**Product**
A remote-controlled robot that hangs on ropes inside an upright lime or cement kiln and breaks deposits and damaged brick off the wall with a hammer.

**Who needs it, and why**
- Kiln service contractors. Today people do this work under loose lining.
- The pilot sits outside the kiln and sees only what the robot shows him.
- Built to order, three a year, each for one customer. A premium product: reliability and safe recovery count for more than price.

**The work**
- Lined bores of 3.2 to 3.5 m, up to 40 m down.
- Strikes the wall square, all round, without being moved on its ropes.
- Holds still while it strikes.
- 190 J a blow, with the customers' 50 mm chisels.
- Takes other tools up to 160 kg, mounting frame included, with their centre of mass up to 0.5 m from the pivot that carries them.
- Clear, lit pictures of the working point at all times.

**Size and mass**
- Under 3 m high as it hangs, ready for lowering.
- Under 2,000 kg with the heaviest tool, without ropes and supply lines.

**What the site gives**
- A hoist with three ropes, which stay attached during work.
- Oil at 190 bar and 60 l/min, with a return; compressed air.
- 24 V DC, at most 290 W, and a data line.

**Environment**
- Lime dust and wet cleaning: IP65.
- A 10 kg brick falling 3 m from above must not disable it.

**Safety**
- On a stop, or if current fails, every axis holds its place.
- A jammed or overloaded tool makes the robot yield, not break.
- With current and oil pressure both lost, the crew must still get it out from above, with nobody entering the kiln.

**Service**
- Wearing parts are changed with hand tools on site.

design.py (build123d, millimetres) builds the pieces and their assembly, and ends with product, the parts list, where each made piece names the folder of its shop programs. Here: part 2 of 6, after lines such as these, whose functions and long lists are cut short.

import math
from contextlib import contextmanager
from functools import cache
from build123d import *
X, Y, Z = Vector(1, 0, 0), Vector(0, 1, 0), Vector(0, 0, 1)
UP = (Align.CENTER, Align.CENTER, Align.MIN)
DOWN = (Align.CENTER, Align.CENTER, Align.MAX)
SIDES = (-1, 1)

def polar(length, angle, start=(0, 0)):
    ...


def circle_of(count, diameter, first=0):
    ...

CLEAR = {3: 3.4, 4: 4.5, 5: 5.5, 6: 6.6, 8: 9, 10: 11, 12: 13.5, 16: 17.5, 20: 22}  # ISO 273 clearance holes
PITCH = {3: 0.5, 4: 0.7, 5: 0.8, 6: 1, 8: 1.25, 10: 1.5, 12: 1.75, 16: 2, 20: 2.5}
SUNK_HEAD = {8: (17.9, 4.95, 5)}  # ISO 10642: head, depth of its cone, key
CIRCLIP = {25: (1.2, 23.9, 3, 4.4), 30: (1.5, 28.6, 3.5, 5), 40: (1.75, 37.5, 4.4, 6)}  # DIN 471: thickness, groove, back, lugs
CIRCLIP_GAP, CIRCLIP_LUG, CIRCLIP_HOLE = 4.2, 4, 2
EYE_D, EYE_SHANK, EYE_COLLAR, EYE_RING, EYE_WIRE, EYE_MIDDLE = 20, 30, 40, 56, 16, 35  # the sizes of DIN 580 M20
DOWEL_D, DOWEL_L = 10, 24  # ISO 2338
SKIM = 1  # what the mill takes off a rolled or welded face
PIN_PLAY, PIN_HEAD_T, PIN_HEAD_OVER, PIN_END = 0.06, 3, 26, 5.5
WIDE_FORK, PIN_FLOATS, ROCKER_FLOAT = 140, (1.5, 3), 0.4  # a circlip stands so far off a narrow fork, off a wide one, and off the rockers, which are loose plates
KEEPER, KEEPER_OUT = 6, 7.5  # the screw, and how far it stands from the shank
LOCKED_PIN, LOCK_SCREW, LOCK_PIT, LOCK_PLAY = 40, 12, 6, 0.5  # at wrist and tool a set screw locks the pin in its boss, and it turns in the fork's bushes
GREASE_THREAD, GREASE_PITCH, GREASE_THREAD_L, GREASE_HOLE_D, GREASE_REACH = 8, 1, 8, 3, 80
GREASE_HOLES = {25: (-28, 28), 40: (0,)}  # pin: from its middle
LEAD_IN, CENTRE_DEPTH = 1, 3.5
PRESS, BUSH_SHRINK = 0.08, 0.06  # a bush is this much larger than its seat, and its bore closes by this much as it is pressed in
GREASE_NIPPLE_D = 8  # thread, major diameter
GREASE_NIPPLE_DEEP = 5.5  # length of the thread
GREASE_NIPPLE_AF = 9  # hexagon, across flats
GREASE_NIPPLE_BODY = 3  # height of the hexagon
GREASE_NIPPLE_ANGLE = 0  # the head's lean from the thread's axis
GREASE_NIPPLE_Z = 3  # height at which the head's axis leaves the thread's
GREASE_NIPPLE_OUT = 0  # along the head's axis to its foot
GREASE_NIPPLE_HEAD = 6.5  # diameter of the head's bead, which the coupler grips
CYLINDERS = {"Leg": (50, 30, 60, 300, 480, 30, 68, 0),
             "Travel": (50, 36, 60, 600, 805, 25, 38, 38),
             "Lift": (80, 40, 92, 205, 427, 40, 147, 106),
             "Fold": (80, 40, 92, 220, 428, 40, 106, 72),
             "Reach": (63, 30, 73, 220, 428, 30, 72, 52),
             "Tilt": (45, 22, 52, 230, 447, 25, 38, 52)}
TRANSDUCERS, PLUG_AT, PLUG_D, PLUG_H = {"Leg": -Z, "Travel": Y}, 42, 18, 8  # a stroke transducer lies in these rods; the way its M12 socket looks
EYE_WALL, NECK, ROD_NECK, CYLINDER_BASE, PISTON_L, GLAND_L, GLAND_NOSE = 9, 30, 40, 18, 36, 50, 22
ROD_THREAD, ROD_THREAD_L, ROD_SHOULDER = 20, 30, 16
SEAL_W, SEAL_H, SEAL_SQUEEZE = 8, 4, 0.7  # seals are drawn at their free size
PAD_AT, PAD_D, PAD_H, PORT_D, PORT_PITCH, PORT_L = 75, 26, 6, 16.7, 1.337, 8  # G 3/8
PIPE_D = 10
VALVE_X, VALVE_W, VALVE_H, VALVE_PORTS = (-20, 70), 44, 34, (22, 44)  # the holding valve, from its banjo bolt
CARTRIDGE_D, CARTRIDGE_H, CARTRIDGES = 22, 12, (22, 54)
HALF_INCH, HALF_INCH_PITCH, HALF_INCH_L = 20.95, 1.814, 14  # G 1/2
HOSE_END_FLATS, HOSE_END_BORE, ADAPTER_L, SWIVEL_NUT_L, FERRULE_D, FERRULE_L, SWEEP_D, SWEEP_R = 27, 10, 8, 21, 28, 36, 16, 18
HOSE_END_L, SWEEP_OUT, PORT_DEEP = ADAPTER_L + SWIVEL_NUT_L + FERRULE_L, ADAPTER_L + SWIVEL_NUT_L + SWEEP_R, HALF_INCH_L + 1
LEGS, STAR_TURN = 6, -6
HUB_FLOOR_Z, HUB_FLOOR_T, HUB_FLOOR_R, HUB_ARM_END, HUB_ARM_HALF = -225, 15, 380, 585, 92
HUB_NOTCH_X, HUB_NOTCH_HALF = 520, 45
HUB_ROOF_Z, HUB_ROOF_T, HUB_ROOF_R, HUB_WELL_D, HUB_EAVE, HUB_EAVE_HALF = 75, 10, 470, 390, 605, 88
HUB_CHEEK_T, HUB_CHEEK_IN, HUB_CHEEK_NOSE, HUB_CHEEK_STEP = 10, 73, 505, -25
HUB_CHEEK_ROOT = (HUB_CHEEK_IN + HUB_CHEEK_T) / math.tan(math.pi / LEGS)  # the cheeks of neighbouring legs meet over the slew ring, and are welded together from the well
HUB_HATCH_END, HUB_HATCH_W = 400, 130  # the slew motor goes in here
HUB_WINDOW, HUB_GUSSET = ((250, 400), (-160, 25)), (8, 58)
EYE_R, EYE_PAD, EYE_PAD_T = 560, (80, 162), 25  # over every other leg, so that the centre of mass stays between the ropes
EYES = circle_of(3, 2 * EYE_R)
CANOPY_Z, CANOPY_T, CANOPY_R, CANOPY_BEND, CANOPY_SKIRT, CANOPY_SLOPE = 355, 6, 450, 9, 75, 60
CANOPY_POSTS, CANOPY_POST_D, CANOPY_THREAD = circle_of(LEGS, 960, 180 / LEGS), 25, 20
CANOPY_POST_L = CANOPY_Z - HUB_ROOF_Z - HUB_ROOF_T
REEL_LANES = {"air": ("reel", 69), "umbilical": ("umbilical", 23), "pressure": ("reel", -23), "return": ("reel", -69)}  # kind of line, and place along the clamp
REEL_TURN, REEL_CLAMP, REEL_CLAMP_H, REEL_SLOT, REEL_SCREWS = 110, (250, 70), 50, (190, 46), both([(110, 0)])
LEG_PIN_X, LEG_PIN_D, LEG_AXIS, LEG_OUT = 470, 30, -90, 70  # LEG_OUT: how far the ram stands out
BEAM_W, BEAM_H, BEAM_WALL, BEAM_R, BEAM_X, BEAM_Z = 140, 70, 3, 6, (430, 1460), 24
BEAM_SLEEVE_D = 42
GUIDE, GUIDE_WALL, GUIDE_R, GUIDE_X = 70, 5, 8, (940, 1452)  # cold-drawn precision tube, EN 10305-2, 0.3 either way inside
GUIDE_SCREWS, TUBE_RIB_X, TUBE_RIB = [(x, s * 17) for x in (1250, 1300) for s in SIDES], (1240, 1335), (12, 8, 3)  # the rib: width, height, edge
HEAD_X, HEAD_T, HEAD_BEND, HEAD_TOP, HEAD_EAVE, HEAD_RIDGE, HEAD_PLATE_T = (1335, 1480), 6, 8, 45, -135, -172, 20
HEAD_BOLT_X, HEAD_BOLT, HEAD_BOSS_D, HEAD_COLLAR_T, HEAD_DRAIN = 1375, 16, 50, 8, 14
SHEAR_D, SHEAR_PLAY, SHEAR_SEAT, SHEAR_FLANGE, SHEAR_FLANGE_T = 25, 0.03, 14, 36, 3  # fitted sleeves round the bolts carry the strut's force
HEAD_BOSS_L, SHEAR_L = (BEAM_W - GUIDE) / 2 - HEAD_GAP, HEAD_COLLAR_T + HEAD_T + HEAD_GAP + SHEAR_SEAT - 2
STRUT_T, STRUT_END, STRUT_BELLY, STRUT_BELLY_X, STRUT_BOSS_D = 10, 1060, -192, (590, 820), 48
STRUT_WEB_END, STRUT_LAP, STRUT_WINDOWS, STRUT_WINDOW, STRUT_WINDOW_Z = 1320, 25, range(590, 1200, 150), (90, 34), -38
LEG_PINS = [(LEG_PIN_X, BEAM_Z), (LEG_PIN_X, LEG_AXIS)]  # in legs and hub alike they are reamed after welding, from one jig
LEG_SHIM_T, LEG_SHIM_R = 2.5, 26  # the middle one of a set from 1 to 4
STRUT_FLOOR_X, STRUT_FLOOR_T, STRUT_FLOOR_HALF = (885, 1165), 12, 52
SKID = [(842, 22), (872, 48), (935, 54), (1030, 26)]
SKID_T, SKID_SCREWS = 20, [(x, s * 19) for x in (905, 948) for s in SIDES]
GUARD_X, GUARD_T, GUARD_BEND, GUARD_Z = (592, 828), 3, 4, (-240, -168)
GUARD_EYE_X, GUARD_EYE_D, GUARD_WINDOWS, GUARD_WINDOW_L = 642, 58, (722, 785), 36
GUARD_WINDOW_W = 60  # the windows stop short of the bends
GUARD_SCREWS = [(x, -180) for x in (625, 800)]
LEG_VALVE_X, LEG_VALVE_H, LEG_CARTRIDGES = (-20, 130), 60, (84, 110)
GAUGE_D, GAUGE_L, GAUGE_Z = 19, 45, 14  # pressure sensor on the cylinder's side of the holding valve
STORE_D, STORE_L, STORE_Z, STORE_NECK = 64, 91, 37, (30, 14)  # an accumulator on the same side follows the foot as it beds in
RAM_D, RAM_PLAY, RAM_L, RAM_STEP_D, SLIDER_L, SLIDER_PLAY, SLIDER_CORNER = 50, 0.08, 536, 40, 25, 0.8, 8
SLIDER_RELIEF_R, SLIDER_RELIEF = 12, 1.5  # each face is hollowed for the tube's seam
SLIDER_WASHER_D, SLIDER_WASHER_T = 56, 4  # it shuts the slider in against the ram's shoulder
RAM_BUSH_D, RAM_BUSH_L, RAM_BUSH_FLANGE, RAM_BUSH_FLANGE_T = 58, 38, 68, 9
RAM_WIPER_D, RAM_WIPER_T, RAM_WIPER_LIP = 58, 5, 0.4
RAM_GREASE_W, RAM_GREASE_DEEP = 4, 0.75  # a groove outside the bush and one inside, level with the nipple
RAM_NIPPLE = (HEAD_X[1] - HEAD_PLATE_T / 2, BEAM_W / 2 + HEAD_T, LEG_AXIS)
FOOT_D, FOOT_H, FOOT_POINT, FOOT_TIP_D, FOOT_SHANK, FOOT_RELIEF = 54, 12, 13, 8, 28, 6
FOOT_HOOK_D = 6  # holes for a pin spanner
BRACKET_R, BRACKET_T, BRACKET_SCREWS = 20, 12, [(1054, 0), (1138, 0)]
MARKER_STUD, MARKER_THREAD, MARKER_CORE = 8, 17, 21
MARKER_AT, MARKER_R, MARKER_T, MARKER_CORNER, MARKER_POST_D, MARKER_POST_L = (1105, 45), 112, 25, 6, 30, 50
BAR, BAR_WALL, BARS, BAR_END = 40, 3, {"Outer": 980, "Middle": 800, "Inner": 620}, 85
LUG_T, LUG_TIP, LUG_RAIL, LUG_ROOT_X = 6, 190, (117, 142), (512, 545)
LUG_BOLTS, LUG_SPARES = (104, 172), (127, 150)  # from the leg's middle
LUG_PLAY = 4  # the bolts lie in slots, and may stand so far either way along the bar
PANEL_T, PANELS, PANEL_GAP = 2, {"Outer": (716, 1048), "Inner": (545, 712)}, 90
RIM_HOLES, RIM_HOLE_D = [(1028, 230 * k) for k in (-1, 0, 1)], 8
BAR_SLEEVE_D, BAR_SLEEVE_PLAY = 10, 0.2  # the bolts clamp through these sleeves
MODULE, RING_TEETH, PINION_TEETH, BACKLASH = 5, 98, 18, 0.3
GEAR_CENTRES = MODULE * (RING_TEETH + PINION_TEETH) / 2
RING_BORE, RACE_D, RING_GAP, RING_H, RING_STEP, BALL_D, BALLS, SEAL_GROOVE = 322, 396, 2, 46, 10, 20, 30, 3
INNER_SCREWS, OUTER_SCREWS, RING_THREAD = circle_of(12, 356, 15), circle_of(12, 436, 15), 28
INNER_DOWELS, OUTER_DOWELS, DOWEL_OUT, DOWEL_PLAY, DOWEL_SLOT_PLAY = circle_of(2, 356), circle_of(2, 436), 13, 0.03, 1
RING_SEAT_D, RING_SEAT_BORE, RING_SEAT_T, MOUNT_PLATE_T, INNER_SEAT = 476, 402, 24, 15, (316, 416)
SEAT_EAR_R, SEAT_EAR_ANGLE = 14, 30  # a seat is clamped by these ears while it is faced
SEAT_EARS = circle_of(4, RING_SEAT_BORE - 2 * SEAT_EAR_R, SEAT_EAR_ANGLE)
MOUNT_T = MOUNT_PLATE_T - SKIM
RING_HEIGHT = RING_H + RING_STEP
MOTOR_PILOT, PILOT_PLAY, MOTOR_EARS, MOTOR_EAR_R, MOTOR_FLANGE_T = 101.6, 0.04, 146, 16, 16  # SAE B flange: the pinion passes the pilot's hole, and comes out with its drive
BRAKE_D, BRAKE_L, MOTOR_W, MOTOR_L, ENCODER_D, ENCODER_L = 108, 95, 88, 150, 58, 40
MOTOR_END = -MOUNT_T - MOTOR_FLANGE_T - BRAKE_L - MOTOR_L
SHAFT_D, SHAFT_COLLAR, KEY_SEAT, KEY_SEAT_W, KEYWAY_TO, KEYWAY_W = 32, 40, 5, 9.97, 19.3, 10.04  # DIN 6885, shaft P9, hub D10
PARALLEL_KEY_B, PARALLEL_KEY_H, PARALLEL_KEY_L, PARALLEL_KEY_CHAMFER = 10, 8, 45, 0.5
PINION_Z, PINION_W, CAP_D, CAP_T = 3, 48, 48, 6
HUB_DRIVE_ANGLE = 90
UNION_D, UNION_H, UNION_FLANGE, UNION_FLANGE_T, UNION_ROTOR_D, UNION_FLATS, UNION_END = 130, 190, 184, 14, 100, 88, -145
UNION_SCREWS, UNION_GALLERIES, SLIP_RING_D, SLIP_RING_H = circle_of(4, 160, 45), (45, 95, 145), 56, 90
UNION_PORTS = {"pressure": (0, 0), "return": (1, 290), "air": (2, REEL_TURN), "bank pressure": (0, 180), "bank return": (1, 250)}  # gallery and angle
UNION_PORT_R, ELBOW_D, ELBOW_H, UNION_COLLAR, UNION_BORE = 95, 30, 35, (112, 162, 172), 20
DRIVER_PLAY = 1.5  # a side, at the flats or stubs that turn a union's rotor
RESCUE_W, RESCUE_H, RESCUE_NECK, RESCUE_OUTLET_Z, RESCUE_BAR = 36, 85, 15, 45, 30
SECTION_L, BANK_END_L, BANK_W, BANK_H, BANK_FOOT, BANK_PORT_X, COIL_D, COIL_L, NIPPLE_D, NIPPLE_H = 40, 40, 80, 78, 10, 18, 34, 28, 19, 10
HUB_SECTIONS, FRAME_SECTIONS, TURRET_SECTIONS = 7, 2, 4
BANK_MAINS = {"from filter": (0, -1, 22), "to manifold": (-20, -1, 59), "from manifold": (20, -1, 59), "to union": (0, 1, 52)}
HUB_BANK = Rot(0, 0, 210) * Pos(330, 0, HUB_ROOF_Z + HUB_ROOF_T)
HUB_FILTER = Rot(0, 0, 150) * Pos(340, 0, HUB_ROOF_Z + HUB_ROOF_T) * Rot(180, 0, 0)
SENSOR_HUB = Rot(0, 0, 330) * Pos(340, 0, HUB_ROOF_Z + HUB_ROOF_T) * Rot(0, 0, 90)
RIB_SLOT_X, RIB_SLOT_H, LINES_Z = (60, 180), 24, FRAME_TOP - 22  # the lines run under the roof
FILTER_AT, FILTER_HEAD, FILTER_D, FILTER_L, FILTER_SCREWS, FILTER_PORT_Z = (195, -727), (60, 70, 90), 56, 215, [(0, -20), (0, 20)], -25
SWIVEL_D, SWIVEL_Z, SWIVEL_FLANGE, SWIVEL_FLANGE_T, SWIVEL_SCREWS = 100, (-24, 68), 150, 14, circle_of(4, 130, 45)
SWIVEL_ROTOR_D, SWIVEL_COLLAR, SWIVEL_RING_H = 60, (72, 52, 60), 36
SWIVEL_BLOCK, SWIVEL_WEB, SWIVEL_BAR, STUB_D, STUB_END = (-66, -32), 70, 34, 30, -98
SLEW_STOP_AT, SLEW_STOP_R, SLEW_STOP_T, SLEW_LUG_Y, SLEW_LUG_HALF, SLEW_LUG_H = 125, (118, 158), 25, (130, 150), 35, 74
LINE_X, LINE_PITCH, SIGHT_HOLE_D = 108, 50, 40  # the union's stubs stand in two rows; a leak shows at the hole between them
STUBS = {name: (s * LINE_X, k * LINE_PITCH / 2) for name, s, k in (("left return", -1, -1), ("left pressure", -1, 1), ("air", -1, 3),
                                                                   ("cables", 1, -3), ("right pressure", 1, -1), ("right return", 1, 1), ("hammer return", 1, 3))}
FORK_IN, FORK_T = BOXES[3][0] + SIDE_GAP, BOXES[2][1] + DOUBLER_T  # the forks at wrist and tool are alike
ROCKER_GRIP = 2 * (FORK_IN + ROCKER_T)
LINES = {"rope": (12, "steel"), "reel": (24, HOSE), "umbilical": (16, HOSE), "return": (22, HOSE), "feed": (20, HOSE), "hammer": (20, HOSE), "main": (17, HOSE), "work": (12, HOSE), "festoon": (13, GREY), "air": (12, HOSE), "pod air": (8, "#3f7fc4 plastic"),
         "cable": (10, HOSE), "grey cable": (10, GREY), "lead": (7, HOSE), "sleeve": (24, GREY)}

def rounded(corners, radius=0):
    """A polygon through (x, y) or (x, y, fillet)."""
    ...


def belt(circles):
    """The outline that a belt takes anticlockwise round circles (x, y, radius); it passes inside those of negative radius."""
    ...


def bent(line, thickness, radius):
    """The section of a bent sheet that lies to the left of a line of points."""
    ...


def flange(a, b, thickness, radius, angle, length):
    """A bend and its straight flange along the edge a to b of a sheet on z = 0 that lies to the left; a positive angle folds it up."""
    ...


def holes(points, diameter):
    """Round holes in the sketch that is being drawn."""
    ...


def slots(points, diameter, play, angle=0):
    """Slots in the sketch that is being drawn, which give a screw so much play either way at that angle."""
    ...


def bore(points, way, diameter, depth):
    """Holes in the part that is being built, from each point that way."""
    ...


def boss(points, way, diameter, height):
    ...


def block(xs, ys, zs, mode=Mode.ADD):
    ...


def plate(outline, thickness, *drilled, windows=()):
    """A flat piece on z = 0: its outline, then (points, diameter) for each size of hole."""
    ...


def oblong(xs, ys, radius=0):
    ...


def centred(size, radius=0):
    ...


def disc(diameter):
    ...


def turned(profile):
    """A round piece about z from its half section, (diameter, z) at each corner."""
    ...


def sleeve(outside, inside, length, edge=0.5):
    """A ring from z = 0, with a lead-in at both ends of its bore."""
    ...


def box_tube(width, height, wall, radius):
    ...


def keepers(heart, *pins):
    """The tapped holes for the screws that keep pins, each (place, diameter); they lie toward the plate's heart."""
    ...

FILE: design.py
def make_circlip(d):
    thickness, groove, back, lugs = CIRCLIP[d]
    r, across = groove / 2, (CIRCLIP_GAP + CIRCLIP_LUG) / 2
    with BuildPart() as ring:
        with BuildSketch():
            with Locations((0, 0.2 * back)):
                Circle(r + 0.8 * back)
            with Locations((-across, -0.6 * r), (across, -0.6 * r)):
                Rectangle(CIRCLIP_LUG, r + lugs, align=(Align.CENTER, Align.MAX))
            Circle(r + lugs, mode=Mode.INTERSECT)
            Circle(r, mode=Mode.SUBTRACT)
            Rectangle(CIRCLIP_GAP, r + 2 * lugs, align=(Align.CENTER, Align.MAX), mode=Mode.SUBTRACT)
            holes([(s * across, -math.sqrt((r + lugs / 2) ** 2 - across**2)) for s in SIDES], CIRCLIP_HOLE)
        extrude(amount=thickness)
    return ring.part


def make_lifting_eye():
    with BuildPart() as eye:
        add(turned([(0, -EYE_SHANK), (EYE_D, -EYE_SHANK), (EYE_D, 0), (EYE_COLLAR, 0), (EYE_COLLAR, 6), (9, 14), (0, 14)]))
        with Locations(Location((0, 0, EYE_MIDDLE), (90, 0, 0))):
            Torus(EYE_RING / 2, EYE_WIRE / 2)
    return eye.part


def pin_float(grip):
    return ROCKER_FLOAT if grip == ROCKER_GRIP else PIN_FLOATS[grip >= WIDE_FORK]


def pin_length(grip):
    return grip + pin_float(grip) + PIN_END


def plain_pin(d, grip):
    """The head bears on z = 0 and the shank points to -z."""
    thickness, groove = CIRCLIP[d][:2]
    shank, head, seat = d - PIN_PLAY, d + PIN_HEAD_OVER, -grip - pin_float(grip)
    end = -pin_length(grip)
    return turned([(0, end + CENTRE_DEPTH), (2 * CENTRE_DEPTH * math.tan(math.pi / 6), end), (shank - 2 * LEAD_IN, end), (shank, end + LEAD_IN), (shank, seat - thickness - 0.1), (groove, seat - thickness - 0.1),
                   (groove, seat), (shank, seat), (shank, 0), (head, 0), (head, PIN_HEAD_T - 0.3), (head - 0.6, PIN_HEAD_T), (0, PIN_HEAD_T)])


def make_pin(d, grip):
    with BuildPart() as shaft:
        add(plain_pin(d, grip))
        bore([(d / 2 + KEEPER_OUT, 0, 0)], Z, CLEAR[KEEPER], PIN_HEAD_T)
    return shaft.part


def grease_ways(d, grip, locked=False):
    """For each nipple: its seat, the way in, the depth, and the mouths of the cross holes. A locked pin is greased from both ends."""
    head, tail = Z * PIN_HEAD_T, -Z * pin_length(grip)
    if locked:
        ways = [(seat, -Z * s, [s * (FORK_IN + FORK_T / 2) - grip / 2]) for seat, s in ((head, 1), (tail, -1))]
    else:
        ways = [(head, -Z, [max(z - grip / 2, -GREASE_REACH) for z in GREASE_HOLES[d]])]
    return [(seat, way, abs(levels[0] - seat.Z) + GREASE_HOLE_D, [(0, d / 2, z) for z in levels]) for seat, way, levels in ways]


def grease_holes(d, grip, locked=False):
    for seat, way, depth, mouths in grease_ways(d, grip, locked):
        bore([seat], way, GREASE_THREAD, GREASE_THREAD_L)
        bore([seat], way, GREASE_THREAD - GREASE_PITCH, depth)
        bore(mouths, -Y, GREASE_HOLE_D, d / 2)


def make_greased_pin(d, grip):
    with BuildPart() as shaft:
        add(make_pin(d, grip))
        grease_holes(d, grip)
    return shaft.part


def make_locked_pin(d, grip):
    with BuildPart() as shaft:
        add(plain_pin(d, grip))
        grease_holes(d, grip, locked=True)
        bore([(d / 2, 0, -grip / 2)], -X, LOCK_SCREW + 0.2, LOCK_PIT)
    return shaft.part


def make_grease_nipple():
    lean = math.radians(GREASE_NIPPLE_ANGLE)
    along = (math.sin(lean), 0, math.cos(lean))
    with BuildPart() as nipple:
        Cylinder(GREASE_NIPPLE_D / 2, GREASE_NIPPLE_DEEP, align=(Align.CENTER, Align.CENTER, Align.MAX))
        chamfer(nipple.edges().group_by(Axis.Z)[0], 0.6)
        with BuildSketch():
            RegularPolygon(GREASE_NIPPLE_AF / 2, 6, major_radius=False, rotation=30)  # a flat faces +x
        extrude(amount=GREASE_NIPPLE_BODY)
        with BuildSketch(Plane(origin=(0, 0, GREASE_NIPPLE_Z), x_dir=(along[2], 0, -along[0]), z_dir=(0, -1, 0))):  # half the head
            f = GREASE_NIPPLE_OUT
            Polygon((0, 0), (3, 0), (3, f), (2.45, f + 1.4), (2.45, f + 2.8), (GREASE_NIPPLE_HEAD / 2, f + 3.8), (GREASE_NIPPLE_HEAD / 2, f + 4.9), (1.6, f + 7.5), (0, f + 7.5), align=None)
        revolve(axis=Axis((0, 0, GREASE_NIPPLE_Z), along))
        with Locations(Plane(origin=(0, 0, GREASE_NIPPLE_Z), x_dir=(along[2], 0, -along[0]), z_dir=along).offset(GREASE_NIPPLE_OUT + 7.5)):
            Cylinder(1, 1, mode=Mode.SUBTRACT)
            with Locations((0, 0, -0.9)):
                Sphere(0.9)  # the ball that closes it
        with Locations((0, 0, -GREASE_NIPPLE_DEEP)):
            Cylinder(1.25, GREASE_NIPPLE_DEEP + GREASE_NIPPLE_Z, align=(Align.CENTER, Align.CENTER, Align.MIN), mode=Mode.SUBTRACT)
    return nipple.part


def hose_nut():
    """Adapter and swivel nut, in the part that is being built; the adapter seals on z = 0, and its stud points to -z."""
    Cylinder(HALF_INCH / 2, HALF_INCH_L, align=DOWN)
    Cylinder(HOSE_END_FLATS / 2 - 0.5, ADAPTER_L + SWIVEL_NUT_L, align=UP)
    for low, high in ((SKIM + 0.5, ADAPTER_L), (ADAPTER_L + 2, ADAPTER_L + SWIVEL_NUT_L - 2)):
        add(Pos(0, 0, low) * plate(rounded(circle_of(6, HOSE_END_FLATS / math.cos(math.pi / 6))), high - low))
    bore([(0, 0, -HALF_INCH_L)], Z, HOSE_END_BORE, HALF_INCH_L + ADAPTER_L)


def make_hose_end():
    with BuildPart() as end:
        hose_nut()
        boss([(0, 0, HOSE_END_L)], -Z, FERRULE_D, FERRULE_L)
    return end.part


def make_swept_hose_end():
    """Its hose leaves toward +x."""
    nut = ADAPTER_L + SWIVEL_NUT_L
    with BuildPart() as end:
        hose_nut()
        with BuildSketch(Plane.XY.offset(nut)):
            Circle(SWEEP_D / 2)
        revolve(axis=Axis((SWEEP_R, 0, nut), Y), revolution_arc=90)
        boss([(SWEEP_R, 0, SWEEP_OUT)], X, FERRULE_D, FERRULE_L)
    return end.part


def oil_ports(ports):
    """G 1/2 ports in the part that is being built: the mouth of each, and the way it looks."""
    for mouth, way in ports:
        bore([mouth], -way, HALF_INCH, PORT_DEEP)


def barrel_end(kind):
    closed_length, rod_eye = CYLINDERS[kind][4], CYLINDERS[kind][7]
    return closed_length - (ROD_NECK if rod_eye else ROD_SHOULDER) - GLAND_NOSE


def cross_tube(x, pin_d, width):
    boss([(x, -width / 2, 0)], Y, pin_d + 2 * EYE_WALL, width)
    bore([(x, -width / 2, 0)], Y, pin_d, width)


def make_barrel(kind):
    """The base pin lies along y through the origin, the rod points to +x, the valve pad to +z."""
    inside, _, tube, _, _, pin_d, eye, _ = CYLINDERS[kind]
    end = barrel_end(kind)
    port = end - GLAND_L
    with BuildPart() as barrel:
        boss([(NECK, 0, 0)], X, tube, end - NECK)
        block((0, NECK), (-pin_d / 2, pin_d / 2), (-pin_d / 2 - 3, pin_d / 2 + 3))
        cross_tube(0, pin_d, eye)
        boss([(PAD_AT, 0, 0)], Z, PAD_D, tube / 2 + PAD_H)
        boss([(port, 0, 0)], Z, 2 * PIPE_D, tube / 2 + PAD_H + 3)
        boss([(PAD_AT, 0, tube / 2)], X, PIPE_D, port - PAD_AT)  # pipe to the rod side
        if kind in TRANSDUCERS:
            boss([(PLUG_AT, 0, 0)], TRANSDUCERS[kind], PLUG_D, tube / 2 + PLUG_H)
        bore([(NECK + CYLINDER_BASE, 0, 0)], X, inside, end)
        bore([(PAD_AT, 0, tube / 2 + PAD_H)], -Z, PORT_D, PORT_L + 1)
    return barrel.part


def make_gland(kind):
    inside, rod, tube = CYLINDERS[kind][:3]
    end, way, groove = barrel_end(kind), rod + 0.1, rod + 2 * SEAL_H
    nose, tail = end + GLAND_NOSE, end + GLAND_NOSE - GLAND_L
    with BuildPart() as gland:
        with BuildSketch():
            add(rounded([(x, d / 2) for x, d in [(tail, way), (end, way), (end, groove), (end + SEAL_W, groove), (end + SEAL_W, way), (nose, way), (nose, tube - 4), (nose - 2, tube), (end, tube), (end, inside), (tail, inside)]]))
        revolve(axis=Axis.X)
    return gland.part


def make_rod_seal(kind):
    rod = CYLINDERS[kind][1]
    with BuildPart() as seal:
        boss([(barrel_end(kind), 0, 0)], X, rod + 2 * SEAL_H, SEAL_W)
        bore([(barrel_end(kind), 0, 0)], X, rod - 2 * SEAL_SQUEEZE, SEAL_W)
    return seal.part


def make_piston_seal(kind):
    inside, x = CYLINDERS[kind][0], NECK + CYLINDER_BASE + (PISTON_L - SEAL_W) / 2
    with BuildPart() as seal:
        boss([(x, 0, 0)], X, inside + 2 * SEAL_SQUEEZE, SEAL_W)
        bore([(x, 0, 0)], X, inside - 2 * SEAL_H, SEAL_W)
    return seal.part


def make_rod(kind):
    """Piston and rod, drawn in."""
    inside, rod_d, _, _, closed_length, pin_d, _, eye = CYLINDERS[kind]
    tail = NECK + CYLINDER_BASE
    with BuildPart() as rod:
        boss([(tail, 0, 0)], X, inside - 0.1, PISTON_L)
        add(make_piston_seal(kind), mode=Mode.SUBTRACT)
        boss([(tail, 0, 0)], X, rod_d, closed_length - tail - (pin_d / 2 + 1 if eye else 0))
        if eye:
            cross_tube(closed_length, pin_d, eye)
        else:
            boss([(closed_length, 0, 0)], X, ROD_THREAD, ROD_THREAD_L)
    return rod.part


def holding_valve(span, height, cartridges):
    """A block with two counterbalance cartridges, on a banjo bolt that points to -z."""
    with BuildPart() as valve:
        block(span, (-VALVE_W / 2, VALVE_W / 2), (0, height))
        chamfer(valve.edges().filter_by(Axis.X), 2)
        Cylinder(PORT_D / 2, PORT_L, align=DOWN)
        with BuildSketch(Plane.XY.offset(height)):
            with Locations(*[(x, 0) for x in cartridges]):
                RegularPolygon(CARTRIDGE_D / 2, 6)
        extrude(amount=CARTRIDGE_H)
    return valve.part


def make_holding_valve():
    return holding_valve(VALVE_X, VALVE_H, CARTRIDGES)


def along_bar(distance, off):
    """The point of a bar's middle line that lies so far off the leg's middle."""
    return (distance / math.cos(math.pi / LEGS) - off * math.tan(math.pi / LEGS), off)


def bar_half(distance, off):
    """How far that point lies from the middle of its bar."""
    return distance * math.tan(math.pi / LEGS) - off / math.cos(math.pi / LEGS)


def make_hub_floor():
    root = math.sqrt(HUB_FLOOR_R**2 - HUB_ARM_HALF**2)
    arm = [(root, -HUB_ARM_HALF, 20), (HUB_ARM_END, -HUB_ARM_HALF, 6), (HUB_ARM_END, -HUB_NOTCH_HALF, 6), (HUB_NOTCH_X, -HUB_NOTCH_HALF, 12)]
    arm += [(x, -y, r) for x, y, r in reversed(arm)]
    corners = [(*tuple(Vector(x, y).rotate(Axis.Z, k * 360 / LEGS))[:2], r) for k in range(LEGS) for x, y, r in [*arm, (*polar(HUB_FLOOR_R + 15, 180 / LEGS), 100)]]
    with BuildPart() as floor:
        add(plate(rounded(corners), HUB_FLOOR_T, *drive_holes(HUB_DRIVE_ANGLE), ([(0, 0)], UNION_ROTOR_D + 10), (UNION_SCREWS, 8)))
        inner_seat(0)
    return floor.part


def make_hub_roof():
    with BuildPart() as roof:
        with BuildSketch():
            add(rounded(circle_of(LEGS, 2 * HUB_ROOF_R / math.cos(math.pi / LEGS), 180 / LEGS), 200))
            with PolarLocations(0, LEGS):
                add(oblong((0, HUB_EAVE), (-HUB_EAVE_HALF, HUB_EAVE_HALF), 5))
            add(Rot(0, 0, HUB_DRIVE_ANGLE) * oblong((0, HUB_HATCH_END), (-HUB_HATCH_W / 2, HUB_HATCH_W / 2), 50), mode=Mode.SUBTRACT)
            holes([(0, 0)], HUB_WELL_D)
            holes(EYES, CLEAR[EYE_D])
            holes(bank_feet(HUB_SECTIONS, HUB_BANK) + [tuple((HUB_FILTER * Pos(*at)).position) for at in FILTER_SCREWS], 8)
            holes([tuple((SENSOR_HUB * Pos(*at)).position) for at in unit_lugs("Sensor hub")], 4)
        extrude(amount=HUB_ROOF_T)
    return roof.part


def make_eye_pad():
    return plate(centred(EYE_PAD, 8), EYE_PAD_T, ([(0, 0)], EYE_D))


def make_canopy_post():
    core = 10 - PITCH[10]
    return turned([(0, 0), (CANOPY_POST_D, 0), (CANOPY_POST_D, CANOPY_POST_L), (10, CANOPY_POST_L), (10, CANOPY_POST_L - CANOPY_THREAD), (core, CANOPY_POST_L - CANOPY_THREAD),
                   (core, CANOPY_POST_L - CANOPY_THREAD - 5), (0, CANOPY_POST_L - CANOPY_THREAD - 5)])


def make_canopy():
    """Six skirts are folded down from its edges; the reel's hoses pass the slot with their ends on."""
    corners = [Vector(*p) for p in circle_of(LEGS, 2 * CANOPY_R / math.cos(math.pi / LEGS), 180 / LEGS)]
    edges = [(a + relief, b - relief) for a, b in zip(corners, corners[1:] + corners[:1]) for relief in [(b - a).normalized() * CANOPY_T]]
    with BuildPart() as canopy:
        add(plate(rounded([(p.X, p.Y) for edge in edges for p in edge]), CANOPY_T, (CANOPY_POSTS, CLEAR[10]), ([polar(x, REEL_TURN) for x, _ in REEL_SCREWS], CLEAR[8]),
                  windows=[Rot(0, 0, REEL_TURN) * centred(REEL_SLOT, 15)]))
        for a, b in edges:
            add(flange(a, b, CANOPY_T, CANOPY_BEND, -CANOPY_SLOPE, CANOPY_SKIRT))
    return canopy.part


def make_reel_clamp():
    # Its halves, which cross screws draw together on the lines, are drawn as one block
    return plate(centred(REEL_CLAMP, 6), REEL_CLAMP_H, (REEL_SCREWS, CLEAR[8]), *(([(x, 0)], LINES[kind][0]) for kind, x in REEL_LANES.values()))


def make_hub_cheek():
    low = HUB_FLOOR_Z + HUB_FLOOR_T
    outline = rounded([(HUB_CHEEK_ROOT, low), (HUB_ARM_END - 10, low), (HUB_ARM_END - 10, LEG_AXIS - 30, 30), (HUB_CHEEK_NOSE, HUB_CHEEK_STEP, 30),
                       (HUB_CHEEK_NOSE, HUB_GUSSET[0], 20), (HUB_EAVE - 10, HUB_GUSSET[1], 10), (HUB_EAVE - 10, HUB_ROOF_Z), (HUB_CHEEK_ROOT, HUB_ROOF_Z)])
    return plate(outline, HUB_CHEEK_T, (LEG_PINS, LEG_PIN_D), keepers((LEG_PIN_X, HUB_CHEEK_STEP), *((at, LEG_PIN_D) for at in LEG_PINS)), windows=[oblong(*HUB_WINDOW, 40)])


def make_leg_shim():
    return plate(belt([(*at, LEG_SHIM_R) for at in LEG_PINS]), LEG_SHIM_T, (LEG_PINS, LEG_PIN_D + 0.5))


def make_leg_beam():
    with BuildPart() as beam:
        with BuildSketch(Plane.YZ.offset(BEAM_X[0])):
            add(box_tube(BEAM_W, BEAM_H, BEAM_WALL, BEAM_R))
        extrude(amount=BEAM_X[1] - BEAM_X[0])
        bore([(LEG_PIN_X, -BEAM_W / 2, 0)], Y, BEAM_SLEEVE_D, BEAM_W)
    return beam.part


def make_beam_sleeve():
    return sleeve(BEAM_SLEEVE_D - 0.2, LEG_PIN_D, BEAM_W)


def finger(distance):
    return rounded([along_bar(distance + s * BAR / 2, off) for s, off in ((-1, BEAM_W / 2), (1, BEAM_W / 2), (1, LUG_TIP), (-1, LUG_TIP))])


def lug_holes(distances):
    slots([along_bar(d, off) for d in distances for off in LUG_BOLTS], CLEAR[6], LUG_PLAY, 90 + 180 / LEGS)
    holes([along_bar(d, off) for d in distances for off in LUG_SPARES], CLEAR[6])


def make_outer_lug():
    distances = (BARS["Middle"], BARS["Outer"])
    with BuildPart() as lug:
        with BuildSketch():
            for distance in distances:
                add(finger(distance))
            add(rounded([along_bar(distances[k], LUG_RAIL[j]) for k, j in ((0, 0), (1, 0), (1, 1), (0, 1))]))
            lug_holes(distances)
        extrude(amount=LUG_T)
    return lug.part


def make_inner_lug():
    distance, tie = BARS["Inner"], LUG_TIP - LUG_RAIL[1] + LUG_RAIL[0]
    with BuildPart() as lug:
        with BuildSketch():
            add(finger(distance))
            add(oblong(LUG_ROOT_X, (BEAM_W / 2, LUG_TIP)))
            add(rounded([(LUG_ROOT_X[0], tie), along_bar(distance, tie), along_bar(distance, LUG_TIP), (LUG_ROOT_X[0], LUG_TIP)]))
            lug_holes([distance])
        extrude(amount=LUG_T)
    return lug.part


def head_line(top):
    return [(BEAM_W / 2, top), (BEAM_W / 2, HEAD_EAVE), (0, HEAD_RIDGE), (-BEAM_W / 2, HEAD_EAVE), (-BEAM_W / 2, top)]


def make_head_shell():
    slope = Vector(0, BEAM_W / 2, HEAD_EAVE - HEAD_RIDGE)
    with BuildPart() as shell:
        with BuildSketch(Plane.YZ.offset(HEAD_X[0])):
            add(bent(head_line(HEAD_TOP), HEAD_T, HEAD_BEND))
        extrude(amount=HEAD_X[1] - HEAD_X[0])
        bore([(HEAD_BOLT_X, -BEAM_W, LEG_AXIS)], Y, SHEAR_D, 2 * BEAM_W)
        bore([RAM_NIPPLE], -Y, GREASE_THREAD, HEAD_T)
        bore([Vector(GUIDE_X[1] - 20, 0, HEAD_RIDGE) + slope / 2], slope.cross(X), HEAD_DRAIN, HEAD_T)
    return shell.part


def make_head_plate():
    outline = rounded([(y, z, HEAD_BEND + 1 if z < 0 else 3) for y, z in head_line(BEAM_Z + BEAM_H / 2 + 6)])
    with BuildPart() as nose:
        add(plate(outline, HEAD_PLATE_T, ([(0, LEG_AXIS)], RAM_BUSH_D), ([(0, BEAM_Z)], 20)))
        bore([(0, LEG_AXIS, HEAD_PLATE_T / 2)], X, RAM_GREASE_W, BEAM_W / 2)
    return nose.part


def make_head_collar():
    return plate(disc(HEAD_BOSS_D), HEAD_COLLAR_T, ([(0, 0)], SHEAR_D))


def make_shear_sleeve():
    """The flange stands on z = 0, the shank points to -z."""
    inside, shank = HEAD_BOLT + 1, SHEAR_D - SHEAR_PLAY
    return turned([(inside, SHEAR_FLANGE_T), (inside, -SHEAR_L), (shank - 2 * LEAD_IN, -SHEAR_L), (shank, LEAD_IN - SHEAR_L), (shank, 0), (SHEAR_FLANGE, 0), (SHEAR_FLANGE, SHEAR_FLANGE_T)])


def make_guide_tube():
    with BuildPart() as tube:
        with BuildSketch(Plane.YZ.offset(GUIDE_X[0])):
            add(box_tube(GUIDE, GUIDE, GUIDE_WALL, GUIDE_R))
        extrude(amount=GUIDE_X[1] - GUIDE_X[0])
        bore([(x, y, -GUIDE / 2) for x, y in GUIDE_SCREWS], Z, 5, GUIDE_WALL)
    return tube.part


def make_tube_rib():
    with BuildPart() as rib:
        with BuildSketch(Plane.YZ.offset(TUBE_RIB_X[0])):
            RectangleRounded(*TUBE_RIB)
        extrude(amount=TUBE_RIB_X[1] - TUBE_RIB_X[0])
    return rib.part


def make_strut_cheek():
    top, low, lap, root = BEAM_Z - BEAM_H / 2, LEG_AXIS - GUIDE / 2, LEG_AXIS + GUIDE / 2 - STRUT_LAP, LEG_PIN_X - GUIDE / 2
    outline = rounded([(root, low, 25), (STRUT_BELLY_X[0] - 90, low, 60), (STRUT_BELLY_X[0], STRUT_BELLY, 10), (STRUT_BELLY_X[1], STRUT_BELLY, 10), (STRUT_BELLY_X[1] + 30, low, 40),
                       (STRUT_END, low), (STRUT_END + 2 * (lap - low), lap, 50), (STRUT_WEB_END, lap, 8), (STRUT_WEB_END, top), (root, top)])
    return plate(outline, STRUT_T, ([(LEG_PIN_X, LEG_AXIS)], LEG_PIN_D), (GUARD_SCREWS, 6), windows=[Pos(x, STRUT_WINDOW_Z) * centred(STRUT_WINDOW, 16) for x in STRUT_WINDOWS])


def make_strut_boss():
    return sleeve(STRUT_BOSS_D, LEG_PIN_D, (BEAM_W - GUIDE) / 2 - STRUT_T)


def make_head_boss():
    floor = HEAD_BOSS_L - SHEAR_SEAT
    return turned([(HEAD_BOLT + 1, 0), (HEAD_BOSS_D, 0), (HEAD_BOSS_D, HEAD_BOSS_L), (SHEAR_D + 1, HEAD_BOSS_L), (SHEAR_D, HEAD_BOSS_L - 0.5), (SHEAR_D, floor), (HEAD_BOLT, floor), (HEAD_BOLT, 0.5)])


def make_strut_floor():
    return plate(oblong(STRUT_FLOOR_X, (-STRUT_FLOOR_HALF, STRUT_FLOOR_HALF), 8), STRUT_FLOOR_T, (SKID_SCREWS + BRACKET_SCREWS, 8))


def make_skid():
    return plate(rounded([(x, -y) for x, y in SKID] + SKID[::-1], 15), SKID_T, (SKID_SCREWS, CLEAR[8]))

def make_leg_guard():
    half = GUIDE / 2 + STRUT_T
    with BuildPart() as guard:
        with BuildSketch(Plane.YZ.offset(GUARD_X[0])):
            add(bent([(half, GUARD_Z[1]), (half, GUARD_Z[0]), (-half, GUARD_Z[0]), (-half, GUARD_Z[1])], GUARD_T, GUARD_BEND))
        extrude(amount=GUARD_X[1] - GUARD_X[0])
        bore([(GUARD_EYE_X, 0, GUARD_Z[0])], -Z, GUARD_EYE_D, GUARD_T)
        for x in GUARD_WINDOWS:
            block((x - GUARD_WINDOW_L / 2, x + GUARD_WINDOW_L / 2), (-GUARD_WINDOW_W / 2, GUARD_WINDOW_W / 2), (GUARD_Z[0] - GUARD_T, GUARD_Z[0]), Mode.SUBTRACT)
        bore([(x, -GUIDE, z) for x, z in GUARD_SCREWS], Y, CLEAR[6], 2 * GUIDE)
    return guard.part


def make_leg_valve():
    with BuildPart() as valve:
        add(holding_valve(LEG_VALVE_X, LEG_VALVE_H, LEG_CARTRIDGES))
        boss([(LEG_VALVE_X[0], 0, GAUGE_Z)], -X, GAUGE_D, GAUGE_L)
        bore([(LEG_VALVE_X[1], 0, STORE_Z)], -X, HALF_INCH, HALF_INCH_L + 3)
    return valve.part


def make_accumulator():
    """Its shoulder bears on z = 0, its stud points to -z."""
    flats, neck = STORE_NECK
    with BuildPart() as store:
        with Locations((0, 0, neck)):
            Cylinder(STORE_D / 2, STORE_L - neck, align=UP)
        fillet(store.edges().filter_by(GeomType.CIRCLE), (STORE_D - flats) / 2 - 4)
        with BuildSketch():
            RegularPolygon(flats / 2, 6, major_radius=False)
        extrude(amount=neck)
        Cylinder(HALF_INCH / 2, HALF_INCH_L, align=DOWN)
    return store.part


def make_ram():
    core, full, deep = ROD_THREAD - PITCH[ROD_THREAD], ROD_THREAD_L + 4, ROD_THREAD_L + 12
    shank, step_d = RAM_D - RAM_PLAY, RAM_STEP_D + PRESS
    return turned([(0, deep), (core, deep), (core, full), (ROD_THREAD, full), (ROD_THREAD, 0), (step_d - 2 * LEAD_IN, 0), (step_d, LEAD_IN), (step_d, SLIDER_L), (shank, SLIDER_L),
                   (shank, RAM_L - LEAD_IN), (shank - 2 * LEAD_IN, RAM_L), (ROD_THREAD, RAM_L), (ROD_THREAD, RAM_L - full), (core, RAM_L - full), (core, RAM_L - deep), (0, RAM_L - deep)])


def make_ram_slider():
    half = GUIDE / 2 - GUIDE_WALL - SLIDER_PLAY / 2
    return plate(oblong((-half, half), (-half, half), SLIDER_CORNER), SLIDER_L, ([(0, 0)], RAM_STEP_D), (circle_of(4, 2 * (half - SLIDER_RELIEF + SLIDER_RELIEF_R)), 2 * SLIDER_RELIEF_R))


def make_slider_washer():
    return plate(disc(SLIDER_WASHER_D), SLIDER_WASHER_T, ([(0, 0)], ROD_THREAD + 1))


def flanged_bush(shaft, outside, length, collar, collar_t):
    """The collar stands on z = 0, the shank points to -z."""
    inside, seat = shaft + BUSH_SHRINK, outside + PRESS
    return turned([(inside + 1, collar_t), (inside, collar_t - 0.5), (inside, 0.5 - length), (inside + 1, -length), (seat - 1, -length), (seat, 1 - length), (seat, 0), (collar, 0), (collar, collar_t)])


def make_ram_bush():
    groove, inside, seat = -(HEAD_PLATE_T + RAM_GREASE_W) / 2, RAM_D + BUSH_SHRINK, RAM_BUSH_D + PRESS
    with BuildPart() as bush:
        add(flanged_bush(RAM_D, RAM_BUSH_D, RAM_BUSH_L, RAM_BUSH_FLANGE, RAM_BUSH_FLANGE_T))
        bore([(0, 0, RAM_BUSH_FLANGE_T)], -Z, RAM_WIPER_D, RAM_WIPER_T)
        bore([(0, 0, groove)], Z, inside + 2 * RAM_GREASE_DEEP, RAM_GREASE_W)
        with BuildSketch(Plane.XY.offset(groove)):
            Circle(RAM_BUSH_FLANGE / 2)
            holes([(0, 0)], seat - 2 * RAM_GREASE_DEEP)
        extrude(amount=RAM_GREASE_W, mode=Mode.SUBTRACT)
        bore([(0, 0, -HEAD_PLATE_T / 2)], X, GREASE_HOLE_D, RAM_BUSH_FLANGE)
    return bush.part


def make_ram_wiper():
    lip, heel = RAM_D - 2 * RAM_WIPER_LIP, RAM_D + 3
    return turned([(heel, 0), (RAM_WIPER_D, 0), (RAM_WIPER_D, RAM_WIPER_T), (lip, RAM_WIPER_T), (lip, RAM_WIPER_T - 1), (heel, 1.5)])


def make_foot():
    relief = ROD_THREAD - 2 * PITCH[ROD_THREAD] + 1
    with BuildPart() as foot:
        add(turned([(0, -FOOT_SHANK), (relief, -FOOT_SHANK), (ROD_THREAD, 2 - FOOT_SHANK), (ROD_THREAD, -FOOT_RELIEF), (relief, -FOOT_RELIEF), (relief, 0), (FOOT_D, 0), (FOOT_D, FOOT_H), (FOOT_TIP_D, FOOT_H + FOOT_POINT), (0, FOOT_H + FOOT_POINT)]))
        for s in SIDES:
            bore([(s * FOOT_D / 2, 0, FOOT_H / 2)], X * -s, FOOT_HOOK_D, FOOT_HOOK_D)
    return foot.part


def make_marker_bracket():
    return plate(belt([(*p, BRACKET_R) for p in (*BRACKET_SCREWS, MARKER_AT)]), BRACKET_T, (BRACKET_SCREWS, CLEAR[8]), ([MARKER_AT], MARKER_STUD))


def make_marker_post():
    return plate(disc(MARKER_POST_D), MARKER_POST_L, ([(0, 0)], MARKER_STUD))


def make_marker():
    with BuildPart() as marker:
        add(plate(rounded(circle_of(3, 2 * MARKER_R), MARKER_CORNER), MARKER_T))
        bore([(0, 0, MARKER_T)], -Z, MARKER_STUD, MARKER_THREAD)
        bore([(0, 0, MARKER_T)], -Z, MARKER_STUD - PITCH[MARKER_STUD], MARKER_CORE)
    return marker.part


def bar_holes(distance):
    return [(distance, s * bar_half(distance, off)) for off in LUG_BOLTS for s in SIDES]


def make_deck_bar(kind):
    """Drawn about its own middle; the sector's x axis runs out through the middle of the bars."""
    distance = BARS[kind]
    with BuildPart() as bar:
        with BuildSketch(Plane.XZ):
            add(box_tube(BAR, BAR, BAR_WALL, 0))
        extrude(amount=bar_half(distance, BAR_END), both=True)
        bore([(0, y, BAR / 2) for _, y in bar_holes(distance)], -Z, CLEAR[6], BAR)
        bore([(0, y, BAR / 2) for _, y in bar_holes(distance)], -Z, BAR_SLEEVE_D + BAR_SLEEVE_PLAY, BAR_WALL)
    return bar.part


def make_bar_sleeve():
    return plate(disc(BAR_SLEEVE_D), BAR - BAR_WALL, ([(0, 0)], CLEAR[6]))


def make_deck_panel(kind):
    near, far = PANELS[kind]
    outline = rounded([(x, s * bar_half(x, PANEL_GAP)) for x, s in ((near, -1), (far, -1), (far, 1), (near, 1))], 5)
    return plate(outline, PANEL_T, ([p for distance in BARS.values() if near < distance < far for p in bar_holes(distance)], CLEAR[6]), *[(RIM_HOLES, RIM_HOLE_D)] * (kind == "Outer"))


def drive_holes(angle):
    motor = polar(GEAR_CENTRES, angle)
    return (INNER_SCREWS, CLEAR[12]), (INNER_DOWELS, DOWEL_D), ([motor], MOTOR_PILOT), ([polar(s * MOTOR_EARS / 2, angle, motor) for s in SIDES], 12)


def inner_seat(z):
    """The faced seat of an inner ring, cut from z upward into the part that is being built."""
    add(Pos(0, 0, z) * plate(disc(INNER_SEAT[1]), SKIM, ([(0, 0)], INNER_SEAT[0])), mode=Mode.SUBTRACT)


def driver_hole(diameter, flats):
    return disc(diameter + 2 * DRIVER_PLAY) & oblong((-flats / 2 - DRIVER_PLAY, flats / 2 + DRIVER_PLAY), (-diameter, diameter))


def gear(teeth):
    """Involute teeth of 20 degrees; the first lies on +x."""
    pitch = MODULE * teeth / 2
    base, root, tip = pitch * math.cos(math.radians(20)), pitch - 1.25 * MODULE, pitch + MODULE

    def half(r):
        involute = [math.tan(a) - a for a in (math.acos(base / max(q, base)) for q in (pitch, r))]
        return math.degrees((math.pi * MODULE - BACKLASH) / (4 * pitch) + involute[0] - involute[1])

    start, fillet_r = max(base, root), 0.44 * MODULE * (base > root)
    radii = [start + (tip - start) * f for f in ((0, 0.1, 0.3, 0.65, 1) if base > root else (0, 0.5, 1))]
    edges = []
    for k in range(teeth):
        def at(r, side, tooth=k, wider=0):
            return Vector(*polar(r, tooth * 360 / teeth + side * (half(r) + math.degrees(wider / r))))
        for side in SIDES:
            edges += [Edge.make_three_point_arc(*(at(r, side) for r in radii[j:j + 3])) for j in range(0, len(radii) - 1, 2)]
            if fillet_r:
                edges += [Edge.make_line(at(root + fillet_r, side), at(base, side)),
                          Edge.make_three_point_arc(at(root + fillet_r, side), at(root + 0.3 * fillet_r, side, k, 0.3 * fillet_r), at(root, side, k, fillet_r))]
        edges += [Edge.make_three_point_arc(at(tip, -1), at(tip, 0), at(tip, 1)), Edge.make_line(at(root, 1, k, fillet_r), at(root, -1, k + 1, fillet_r))]
    return Face(Wire(edges))


def raceway():
    with Locations((0, 0, RING_HEIGHT / 2)):
        Torus(RACE_D / 2, BALL_D / 2 + 0.1, mode=Mode.SUBTRACT)


def dowel_seats(points):
    """What a half of the ring loses for its dowels, from z = 0 up: a hole, and a slot that points at it."""
    with BuildPart() as seats:
        with BuildSketch():
            with Locations(points[0]):
                Circle((DOWEL_D + DOWEL_PLAY) / 2)
            with Locations(points[1]):
                SlotCenterToCenter(2 * DOWEL_SLOT_PLAY, DOWEL_D + DOWEL_PLAY)
        extrude(amount=DOWEL_OUT + 2)
    return seats.part


def make_inner_ring():
    with BuildPart() as ring:
        add(sleeve(RACE_D - RING_GAP, RING_BORE, RING_H, 1))
        raceway()
        add(make_ring_seal(), mode=Mode.SUBTRACT)
        bore([(x, y, 0) for x, y in INNER_SCREWS], Z, 12, RING_THREAD)
        add(dowel_seats(INNER_DOWELS), mode=Mode.SUBTRACT)
    return ring.part


def make_geared_ring():
    with BuildPart() as ring:
        with BuildSketch(Plane.XY.offset(RING_STEP)):
            add(gear(RING_TEETH))
            holes([(0, 0)], RACE_D + RING_GAP)
        extrude(amount=RING_H)
        raceway()
        bore([(x, y, RING_HEIGHT) for x, y in OUTER_SCREWS], -Z, 12, RING_THREAD)
        add(Pos(0, 0, RING_HEIGHT) * Rot(180, 0, 0) * dowel_seats(OUTER_DOWELS), mode=Mode.SUBTRACT)
    return ring.part


def make_ball_cage():
    with BuildPart() as cage:
        with BuildSketch(Plane.XY.offset(RING_HEIGHT / 2)):
            Circle(RACE_D / 2 + 0.5)
            holes([(0, 0)], RACE_D - 1)
        extrude(amount=3, both=True)
        with Locations((0, 0, RING_HEIGHT / 2)), PolarLocations(RACE_D / 2, BALLS, 6):
            Sphere(BALL_D / 2)
    return cage.part


def make_ring_seal():
    """Its foot sits in a groove of the inner ring, and its lip runs on the geared one."""
    seat = RACE_D - RING_GAP
    foot = seat - 2 * SEAL_GROOVE
    return turned([(foot, RING_STEP - 6), (seat + 6, RING_STEP - 6), (seat + 20, RING_STEP - 1), (seat + 20, RING_STEP), (seat + 16, RING_STEP), (seat + 6, RING_STEP - 2), (foot, RING_STEP - 2)])


def seat_blank(thickness):
    """A geared ring's seat before it is faced."""
    with BuildPart() as blank:
        with BuildSketch():
            Circle(RING_SEAT_D / 2)
            holes([(0, 0)], RING_SEAT_BORE)
            with PolarLocations(RING_SEAT_BORE / 2, len(SEAT_EARS), SEAT_EAR_ANGLE):
                SlotOverall(4 * SEAT_EAR_R, 2 * SEAT_EAR_R)
            for points, diameter in ((OUTER_SCREWS, CLEAR[12]), (OUTER_DOWELS, DOWEL_D), (SEAT_EARS, CLEAR[6])):
                holes(points, diameter)
        extrude(amount=thickness + SKIM)
    return blank.part


def outer_seat(thickness):
    with BuildPart() as seat:
        add(seat_blank(thickness))
        with BuildSketch(Plane.XY.offset(thickness)):
            Circle(RING_SEAT_D)
            holes([(0, 0)], RACE_D - RING_GAP)
        extrude(amount=SKIM, mode=Mode.SUBTRACT)
    return seat.part


def make_ring_seat():
    return outer_seat(RING_SEAT_T)


def make_slew_brake():
    """Flange, shaft bearings and spring-applied disc brake."""
    back = -MOUNT_T - MOTOR_FLANGE_T
    with BuildPart() as brake:
        with BuildSketch(Plane.XY.offset(back)):
            add(belt([(MOTOR_EARS / 2, 0, MOTOR_EAR_R), (0, 0, BRAKE_D / 2), (-MOTOR_EARS / 2, 0, MOTOR_EAR_R), (0, 0, BRAKE_D / 2)]))
            holes([(s * MOTOR_EARS / 2, 0) for s in SIDES], CLEAR[12])
        extrude(amount=MOTOR_FLANGE_T)
        boss([(0, 0, -MOUNT_T)], Z, MOTOR_PILOT - PILOT_PLAY, 8)
        boss([(0, 0, back)], -Z, BRAKE_D - 2, BRAKE_L)
        bore([(0, 0, 0)], -Z, SHAFT_COLLAR + 0.1, BRAKE_L - back)
    return brake.part


def make_slew_motor():
    with BuildPart() as motor:
        with BuildSketch(Plane.XY.offset(MOTOR_END)):
            RectangleRounded(MOTOR_W, MOTOR_W, 14)
        extrude(amount=MOTOR_L)
        with BuildSketch(Plane.XY.offset(MOTOR_END + 50)):
            Rectangle(MOTOR_W, MOTOR_W)
            Circle(MOTOR_W / 2 - 2, mode=Mode.SUBTRACT)
        extrude(amount=45, mode=Mode.SUBTRACT)  # the gear set is round
        bore([(0, 0, MOTOR_END + 10)], Z, SHAFT_COLLAR + 0.1, MOTOR_L)
    return motor.part


def make_slew_encoder():
    return turned([(0, MOTOR_END), (ENCODER_D - 14, MOTOR_END), (ENCODER_D - 14, MOTOR_END - ENCODER_L + 3), (ENCODER_D - 20, MOTOR_END - ENCODER_L), (0, MOTOR_END - ENCODER_L)])


KEY_PLANE = Plane((SHAFT_D / 2 - KEY_SEAT, 0, PINION_Z + PINION_W / 2), x_dir=Z, z_dir=X)


def make_slew_shaft():
    end, seat = PINION_Z + PINION_W - 0.5, SHAFT_D - 0.02
    with BuildPart() as shaft:
        add(turned([(0, MOTOR_END + 11), (SHAFT_COLLAR, MOTOR_END + 11), (SHAFT_COLLAR, PINION_Z), (seat, PINION_Z), (seat, end - 1), (seat - 2, end), (8, end), (8, end - 22), (0, end - 22)]))
        with BuildSketch(KEY_PLANE):
            SlotOverall(PARALLEL_KEY_L, KEY_SEAT_W)
        extrude(amount=PARALLEL_KEY_H, mode=Mode.SUBTRACT)
    return shaft.part


def make_parallel_key():
    with BuildPart() as key:
        with BuildSketch():
            SlotOverall(PARALLEL_KEY_L, PARALLEL_KEY_B)
        extrude(amount=PARALLEL_KEY_H)
        chamfer(key.faces().sort_by(Axis.Z)[0].edges() + key.faces().sort_by(Axis.Z)[-1].edges(), PARALLEL_KEY_CHAMFER)
    return key.part


def make_pinion():
    with BuildPart() as pinion:
        with BuildSketch():
            add(gear(PINION_TEETH))
            holes([(0, 0)], SHAFT_D)
            add(oblong((0, KEYWAY_TO), (-KEYWAY_W / 2, KEYWAY_W / 2)), mode=Mode.SUBTRACT)
        extrude(amount=PINION_W)
    return pinion.part


def make_pinion_cap():
    head = SUNK_HEAD[8][0]
    return turned([(CLEAR[8], 0), (CAP_D, 0), (CAP_D, CAP_T), (head, CAP_T), (CLEAR[8], CAP_T - (head - CLEAR[8]) / 2)])


UNION_AIR_PORT = (Vector(*polar(UNION_PORT_R, UNION_PORTS["air"][1]), UNION_GALLERIES[UNION_PORTS["air"][0]] + ELBOW_H), Z)


def make_rescue_valve():
    """Its stud points to -z, the reel's hose comes from +z, and the oil leaves toward +y."""
    with BuildPart() as valve:
        Cylinder(HALF_INCH / 2, HALF_INCH_L, align=DOWN)
        Cylinder(HOSE_END_FLATS / 2, RESCUE_H + NIPPLE_H, align=UP)
        add(Pos(0, 0, RESCUE_NECK) * plate(centred((RESCUE_W, RESCUE_W), 2), RESCUE_H - RESCUE_NECK))
        boss([(0, RESCUE_W / 2, RESCUE_OUTLET_Z)], Y, NIPPLE_D, NIPPLE_H)
    return valve.part


def make_union_housing():
    seat, (collar, low, high) = UNION_ROTOR_D + 0.1, UNION_COLLAR
    with BuildPart() as housing:
        add(turned([(seat, 0), (UNION_FLANGE, 0), (UNION_FLANGE, UNION_FLANGE_T), (UNION_D, UNION_FLANGE_T), (UNION_D, UNION_H), (UNION_BORE, UNION_H), (UNION_BORE, high + 0.3), (collar + 1, high + 0.3), (collar + 1, low), (seat, low)]))
        for gallery, angle in UNION_PORTS.values():
            z, way = UNION_GALLERIES[gallery], Vector(*polar(1, angle))
            boss([way * (UNION_D / 2 - 5) + Z * z], way, ELBOW_D, UNION_PORT_R + ELBOW_D / 2 - UNION_D / 2 + 5)
            boss([way * UNION_PORT_R + Z * z], Z, ELBOW_D - 3, ELBOW_H)
        oil_ports([UNION_AIR_PORT])
        bore([(x, y, 0) for x, y in UNION_SCREWS], Z, CLEAR[8], UNION_FLANGE_T)
    return housing.part


ROTOR_PORTS = [(Vector(s * UNION_FLATS / 2, 0, LINES_Z - HUB_FLOOR_Z - HUB_FLOOR_T), X * s) for s in SIDES]  # return and pressure


def make_union_rotor():
    grooves = [(d, z + dz) for z in UNION_GALLERIES for d, dz in ((UNION_ROTOR_D, -8), (UNION_ROTOR_D - 14, -8), (UNION_ROTOR_D - 14, 8), (UNION_ROTOR_D, 8))]
    collar, low, high = UNION_COLLAR
    with BuildPart() as rotor:
        add(turned([(UNION_BORE, UNION_END), (UNION_ROTOR_D, UNION_END), *grooves, (UNION_ROTOR_D, low), (collar, low), (collar, high), (UNION_BORE, high)]))
        for s in SIDES:
            block((s * UNION_FLATS / 2, s * UNION_D), (-UNION_D, UNION_D), (UNION_END, UNION_END / 2), Mode.SUBTRACT)  # the frame's roof turns it by these flats
        oil_ports(ROTOR_PORTS)
    return rotor.part


def slip_ring(z, height):
    return turned([(0, z - 14), (UNION_BORE, z - 14), (UNION_BORE, z), (SLIP_RING_D, z), (SLIP_RING_D, z + height - 4), (SLIP_RING_D - 8, z + height), (0, z + height)])


def make_slip_ring():
    return slip_ring(UNION_H, SLIP_RING_H)


def make_turret_union_housing():
    seat, (bottom, top), (collar, low, high) = SWIVEL_ROTOR_D + 0.1, SWIVEL_Z, SWIVEL_COLLAR
    with BuildPart() as housing:
        add(turned([(seat, bottom), (SWIVEL_D, bottom), (SWIVEL_D, -SWIVEL_FLANGE_T), (SWIVEL_FLANGE, -SWIVEL_FLANGE_T), (SWIVEL_FLANGE, 0), (SWIVEL_D, 0), (SWIVEL_D, top),
                    (UNION_BORE, top), (UNION_BORE, high + 0.3), (collar + 1, high + 0.3), (collar + 1, low), (seat, low)]))
        bore([(x, y, 0) for x, y in SWIVEL_SCREWS], -Z, 8, SWIVEL_FLANGE_T)
    return housing.part


def make_turret_union_rotor():
    (collar, low, high), (bottom, top) = SWIVEL_COLLAR, SWIVEL_BLOCK
    with BuildPart() as rotor:
        add(turned([(UNION_BORE, top), (SWIVEL_ROTOR_D, top), (SWIVEL_ROTOR_D, low), (collar, low), (collar, high), (UNION_BORE, high)]))
        with BuildSketch(Plane.XY.offset(bottom)):
            Rectangle(2 * LINE_X, SWIVEL_WEB)
            for s in SIDES:
                row = [at for at in STUBS.values() if at[0] * s > 0]
                add(belt([(*at, SWIVEL_BAR / 2) for at in (min(row), max(row))]))
        extrude(amount=top - bottom)
        boss([(x, y, bottom) for x, y in STUBS.values()], -Z, STUB_D, bottom - STUB_END)
    return rotor.part


def make_turret_slip_ring():
    return slip_ring(SWIVEL_Z[1], SWIVEL_RING_H)


def make_slew_lug():
    return plate(oblong((-SLEW_LUG_HALF, SLEW_LUG_HALF), (0, SLEW_LUG_H)), SLEW_LUG_Y[1] - SLEW_LUG_Y[0])


def make_slew_stop():
    """Drawn about the turret's axis; each end lies flat against the lug."""
    with BuildPart() as stop:
        with BuildSketch():
            Circle(SLEW_STOP_R[1])
            holes([(0, 0)], 2 * SLEW_STOP_R[0])
            for s in SIDES:
                with Locations(Rot(0, 0, s * SLEW_STOP_AT)):
                    add(oblong((-s * SLEW_LUG_HALF, s * RING_BORE), (-RING_BORE, RING_BORE)), mode=Mode.SUBTRACT)
        extrude(amount=SLEW_STOP_T)
    return stop.part


def bank_feet(sections, spot=Location(), z=0):
    return [tuple((spot * Pos(x * (BANK_W / 2 - 10), y * (sections * SECTION_L + BANK_END_L) / 2, z)).position) for x in SIDES for y in SIDES]


def section_y(sections, k):
    return (k - (sections - 1) / 2) * SECTION_L


def make_valve_bank(sections):
    half = sections * SECTION_L / 2
    with BuildPart() as bank:
        block((2 - BANK_W / 2, BANK_W / 2 - 2), (-half, half), (BANK_FOOT + 2, BANK_H - 2))
        for s in SIDES:
            block((-BANK_W / 2, BANK_W / 2), (s * half, s * (half + BANK_END_L)), (0, BANK_H))
        for y in (section_y(sections, k) for k in range(sections)):
            block((-BANK_W / 2, BANK_W / 2), (y - SECTION_L / 2 + 1, y + SECTION_L / 2 - 1), (BANK_FOOT, BANK_H))
            boss([(-BANK_W / 2 - COIL_L, y, BANK_H / 2)], X, COIL_D, BANK_W + 2 * COIL_L)
            boss([(s * BANK_PORT_X, y, BANK_H) for s in SIDES], Z, NIPPLE_D, NIPPLE_H)
        bore(bank_feet(sections), Z, CLEAR[8], BANK_H)
    return bank.part


FRAME_BANK_PORTS = {use: (Vector(x, end * (FRAME_SECTIONS * SECTION_L / 2 + BANK_END_L), z), Y * end) for use, (x, end, z) in BANK_MAINS.items()}


def make_frame_bank():
    with BuildPart() as bank:
        add(make_valve_bank(FRAME_SECTIONS))
        oil_ports(FRAME_BANK_PORTS.values())
    return bank.part
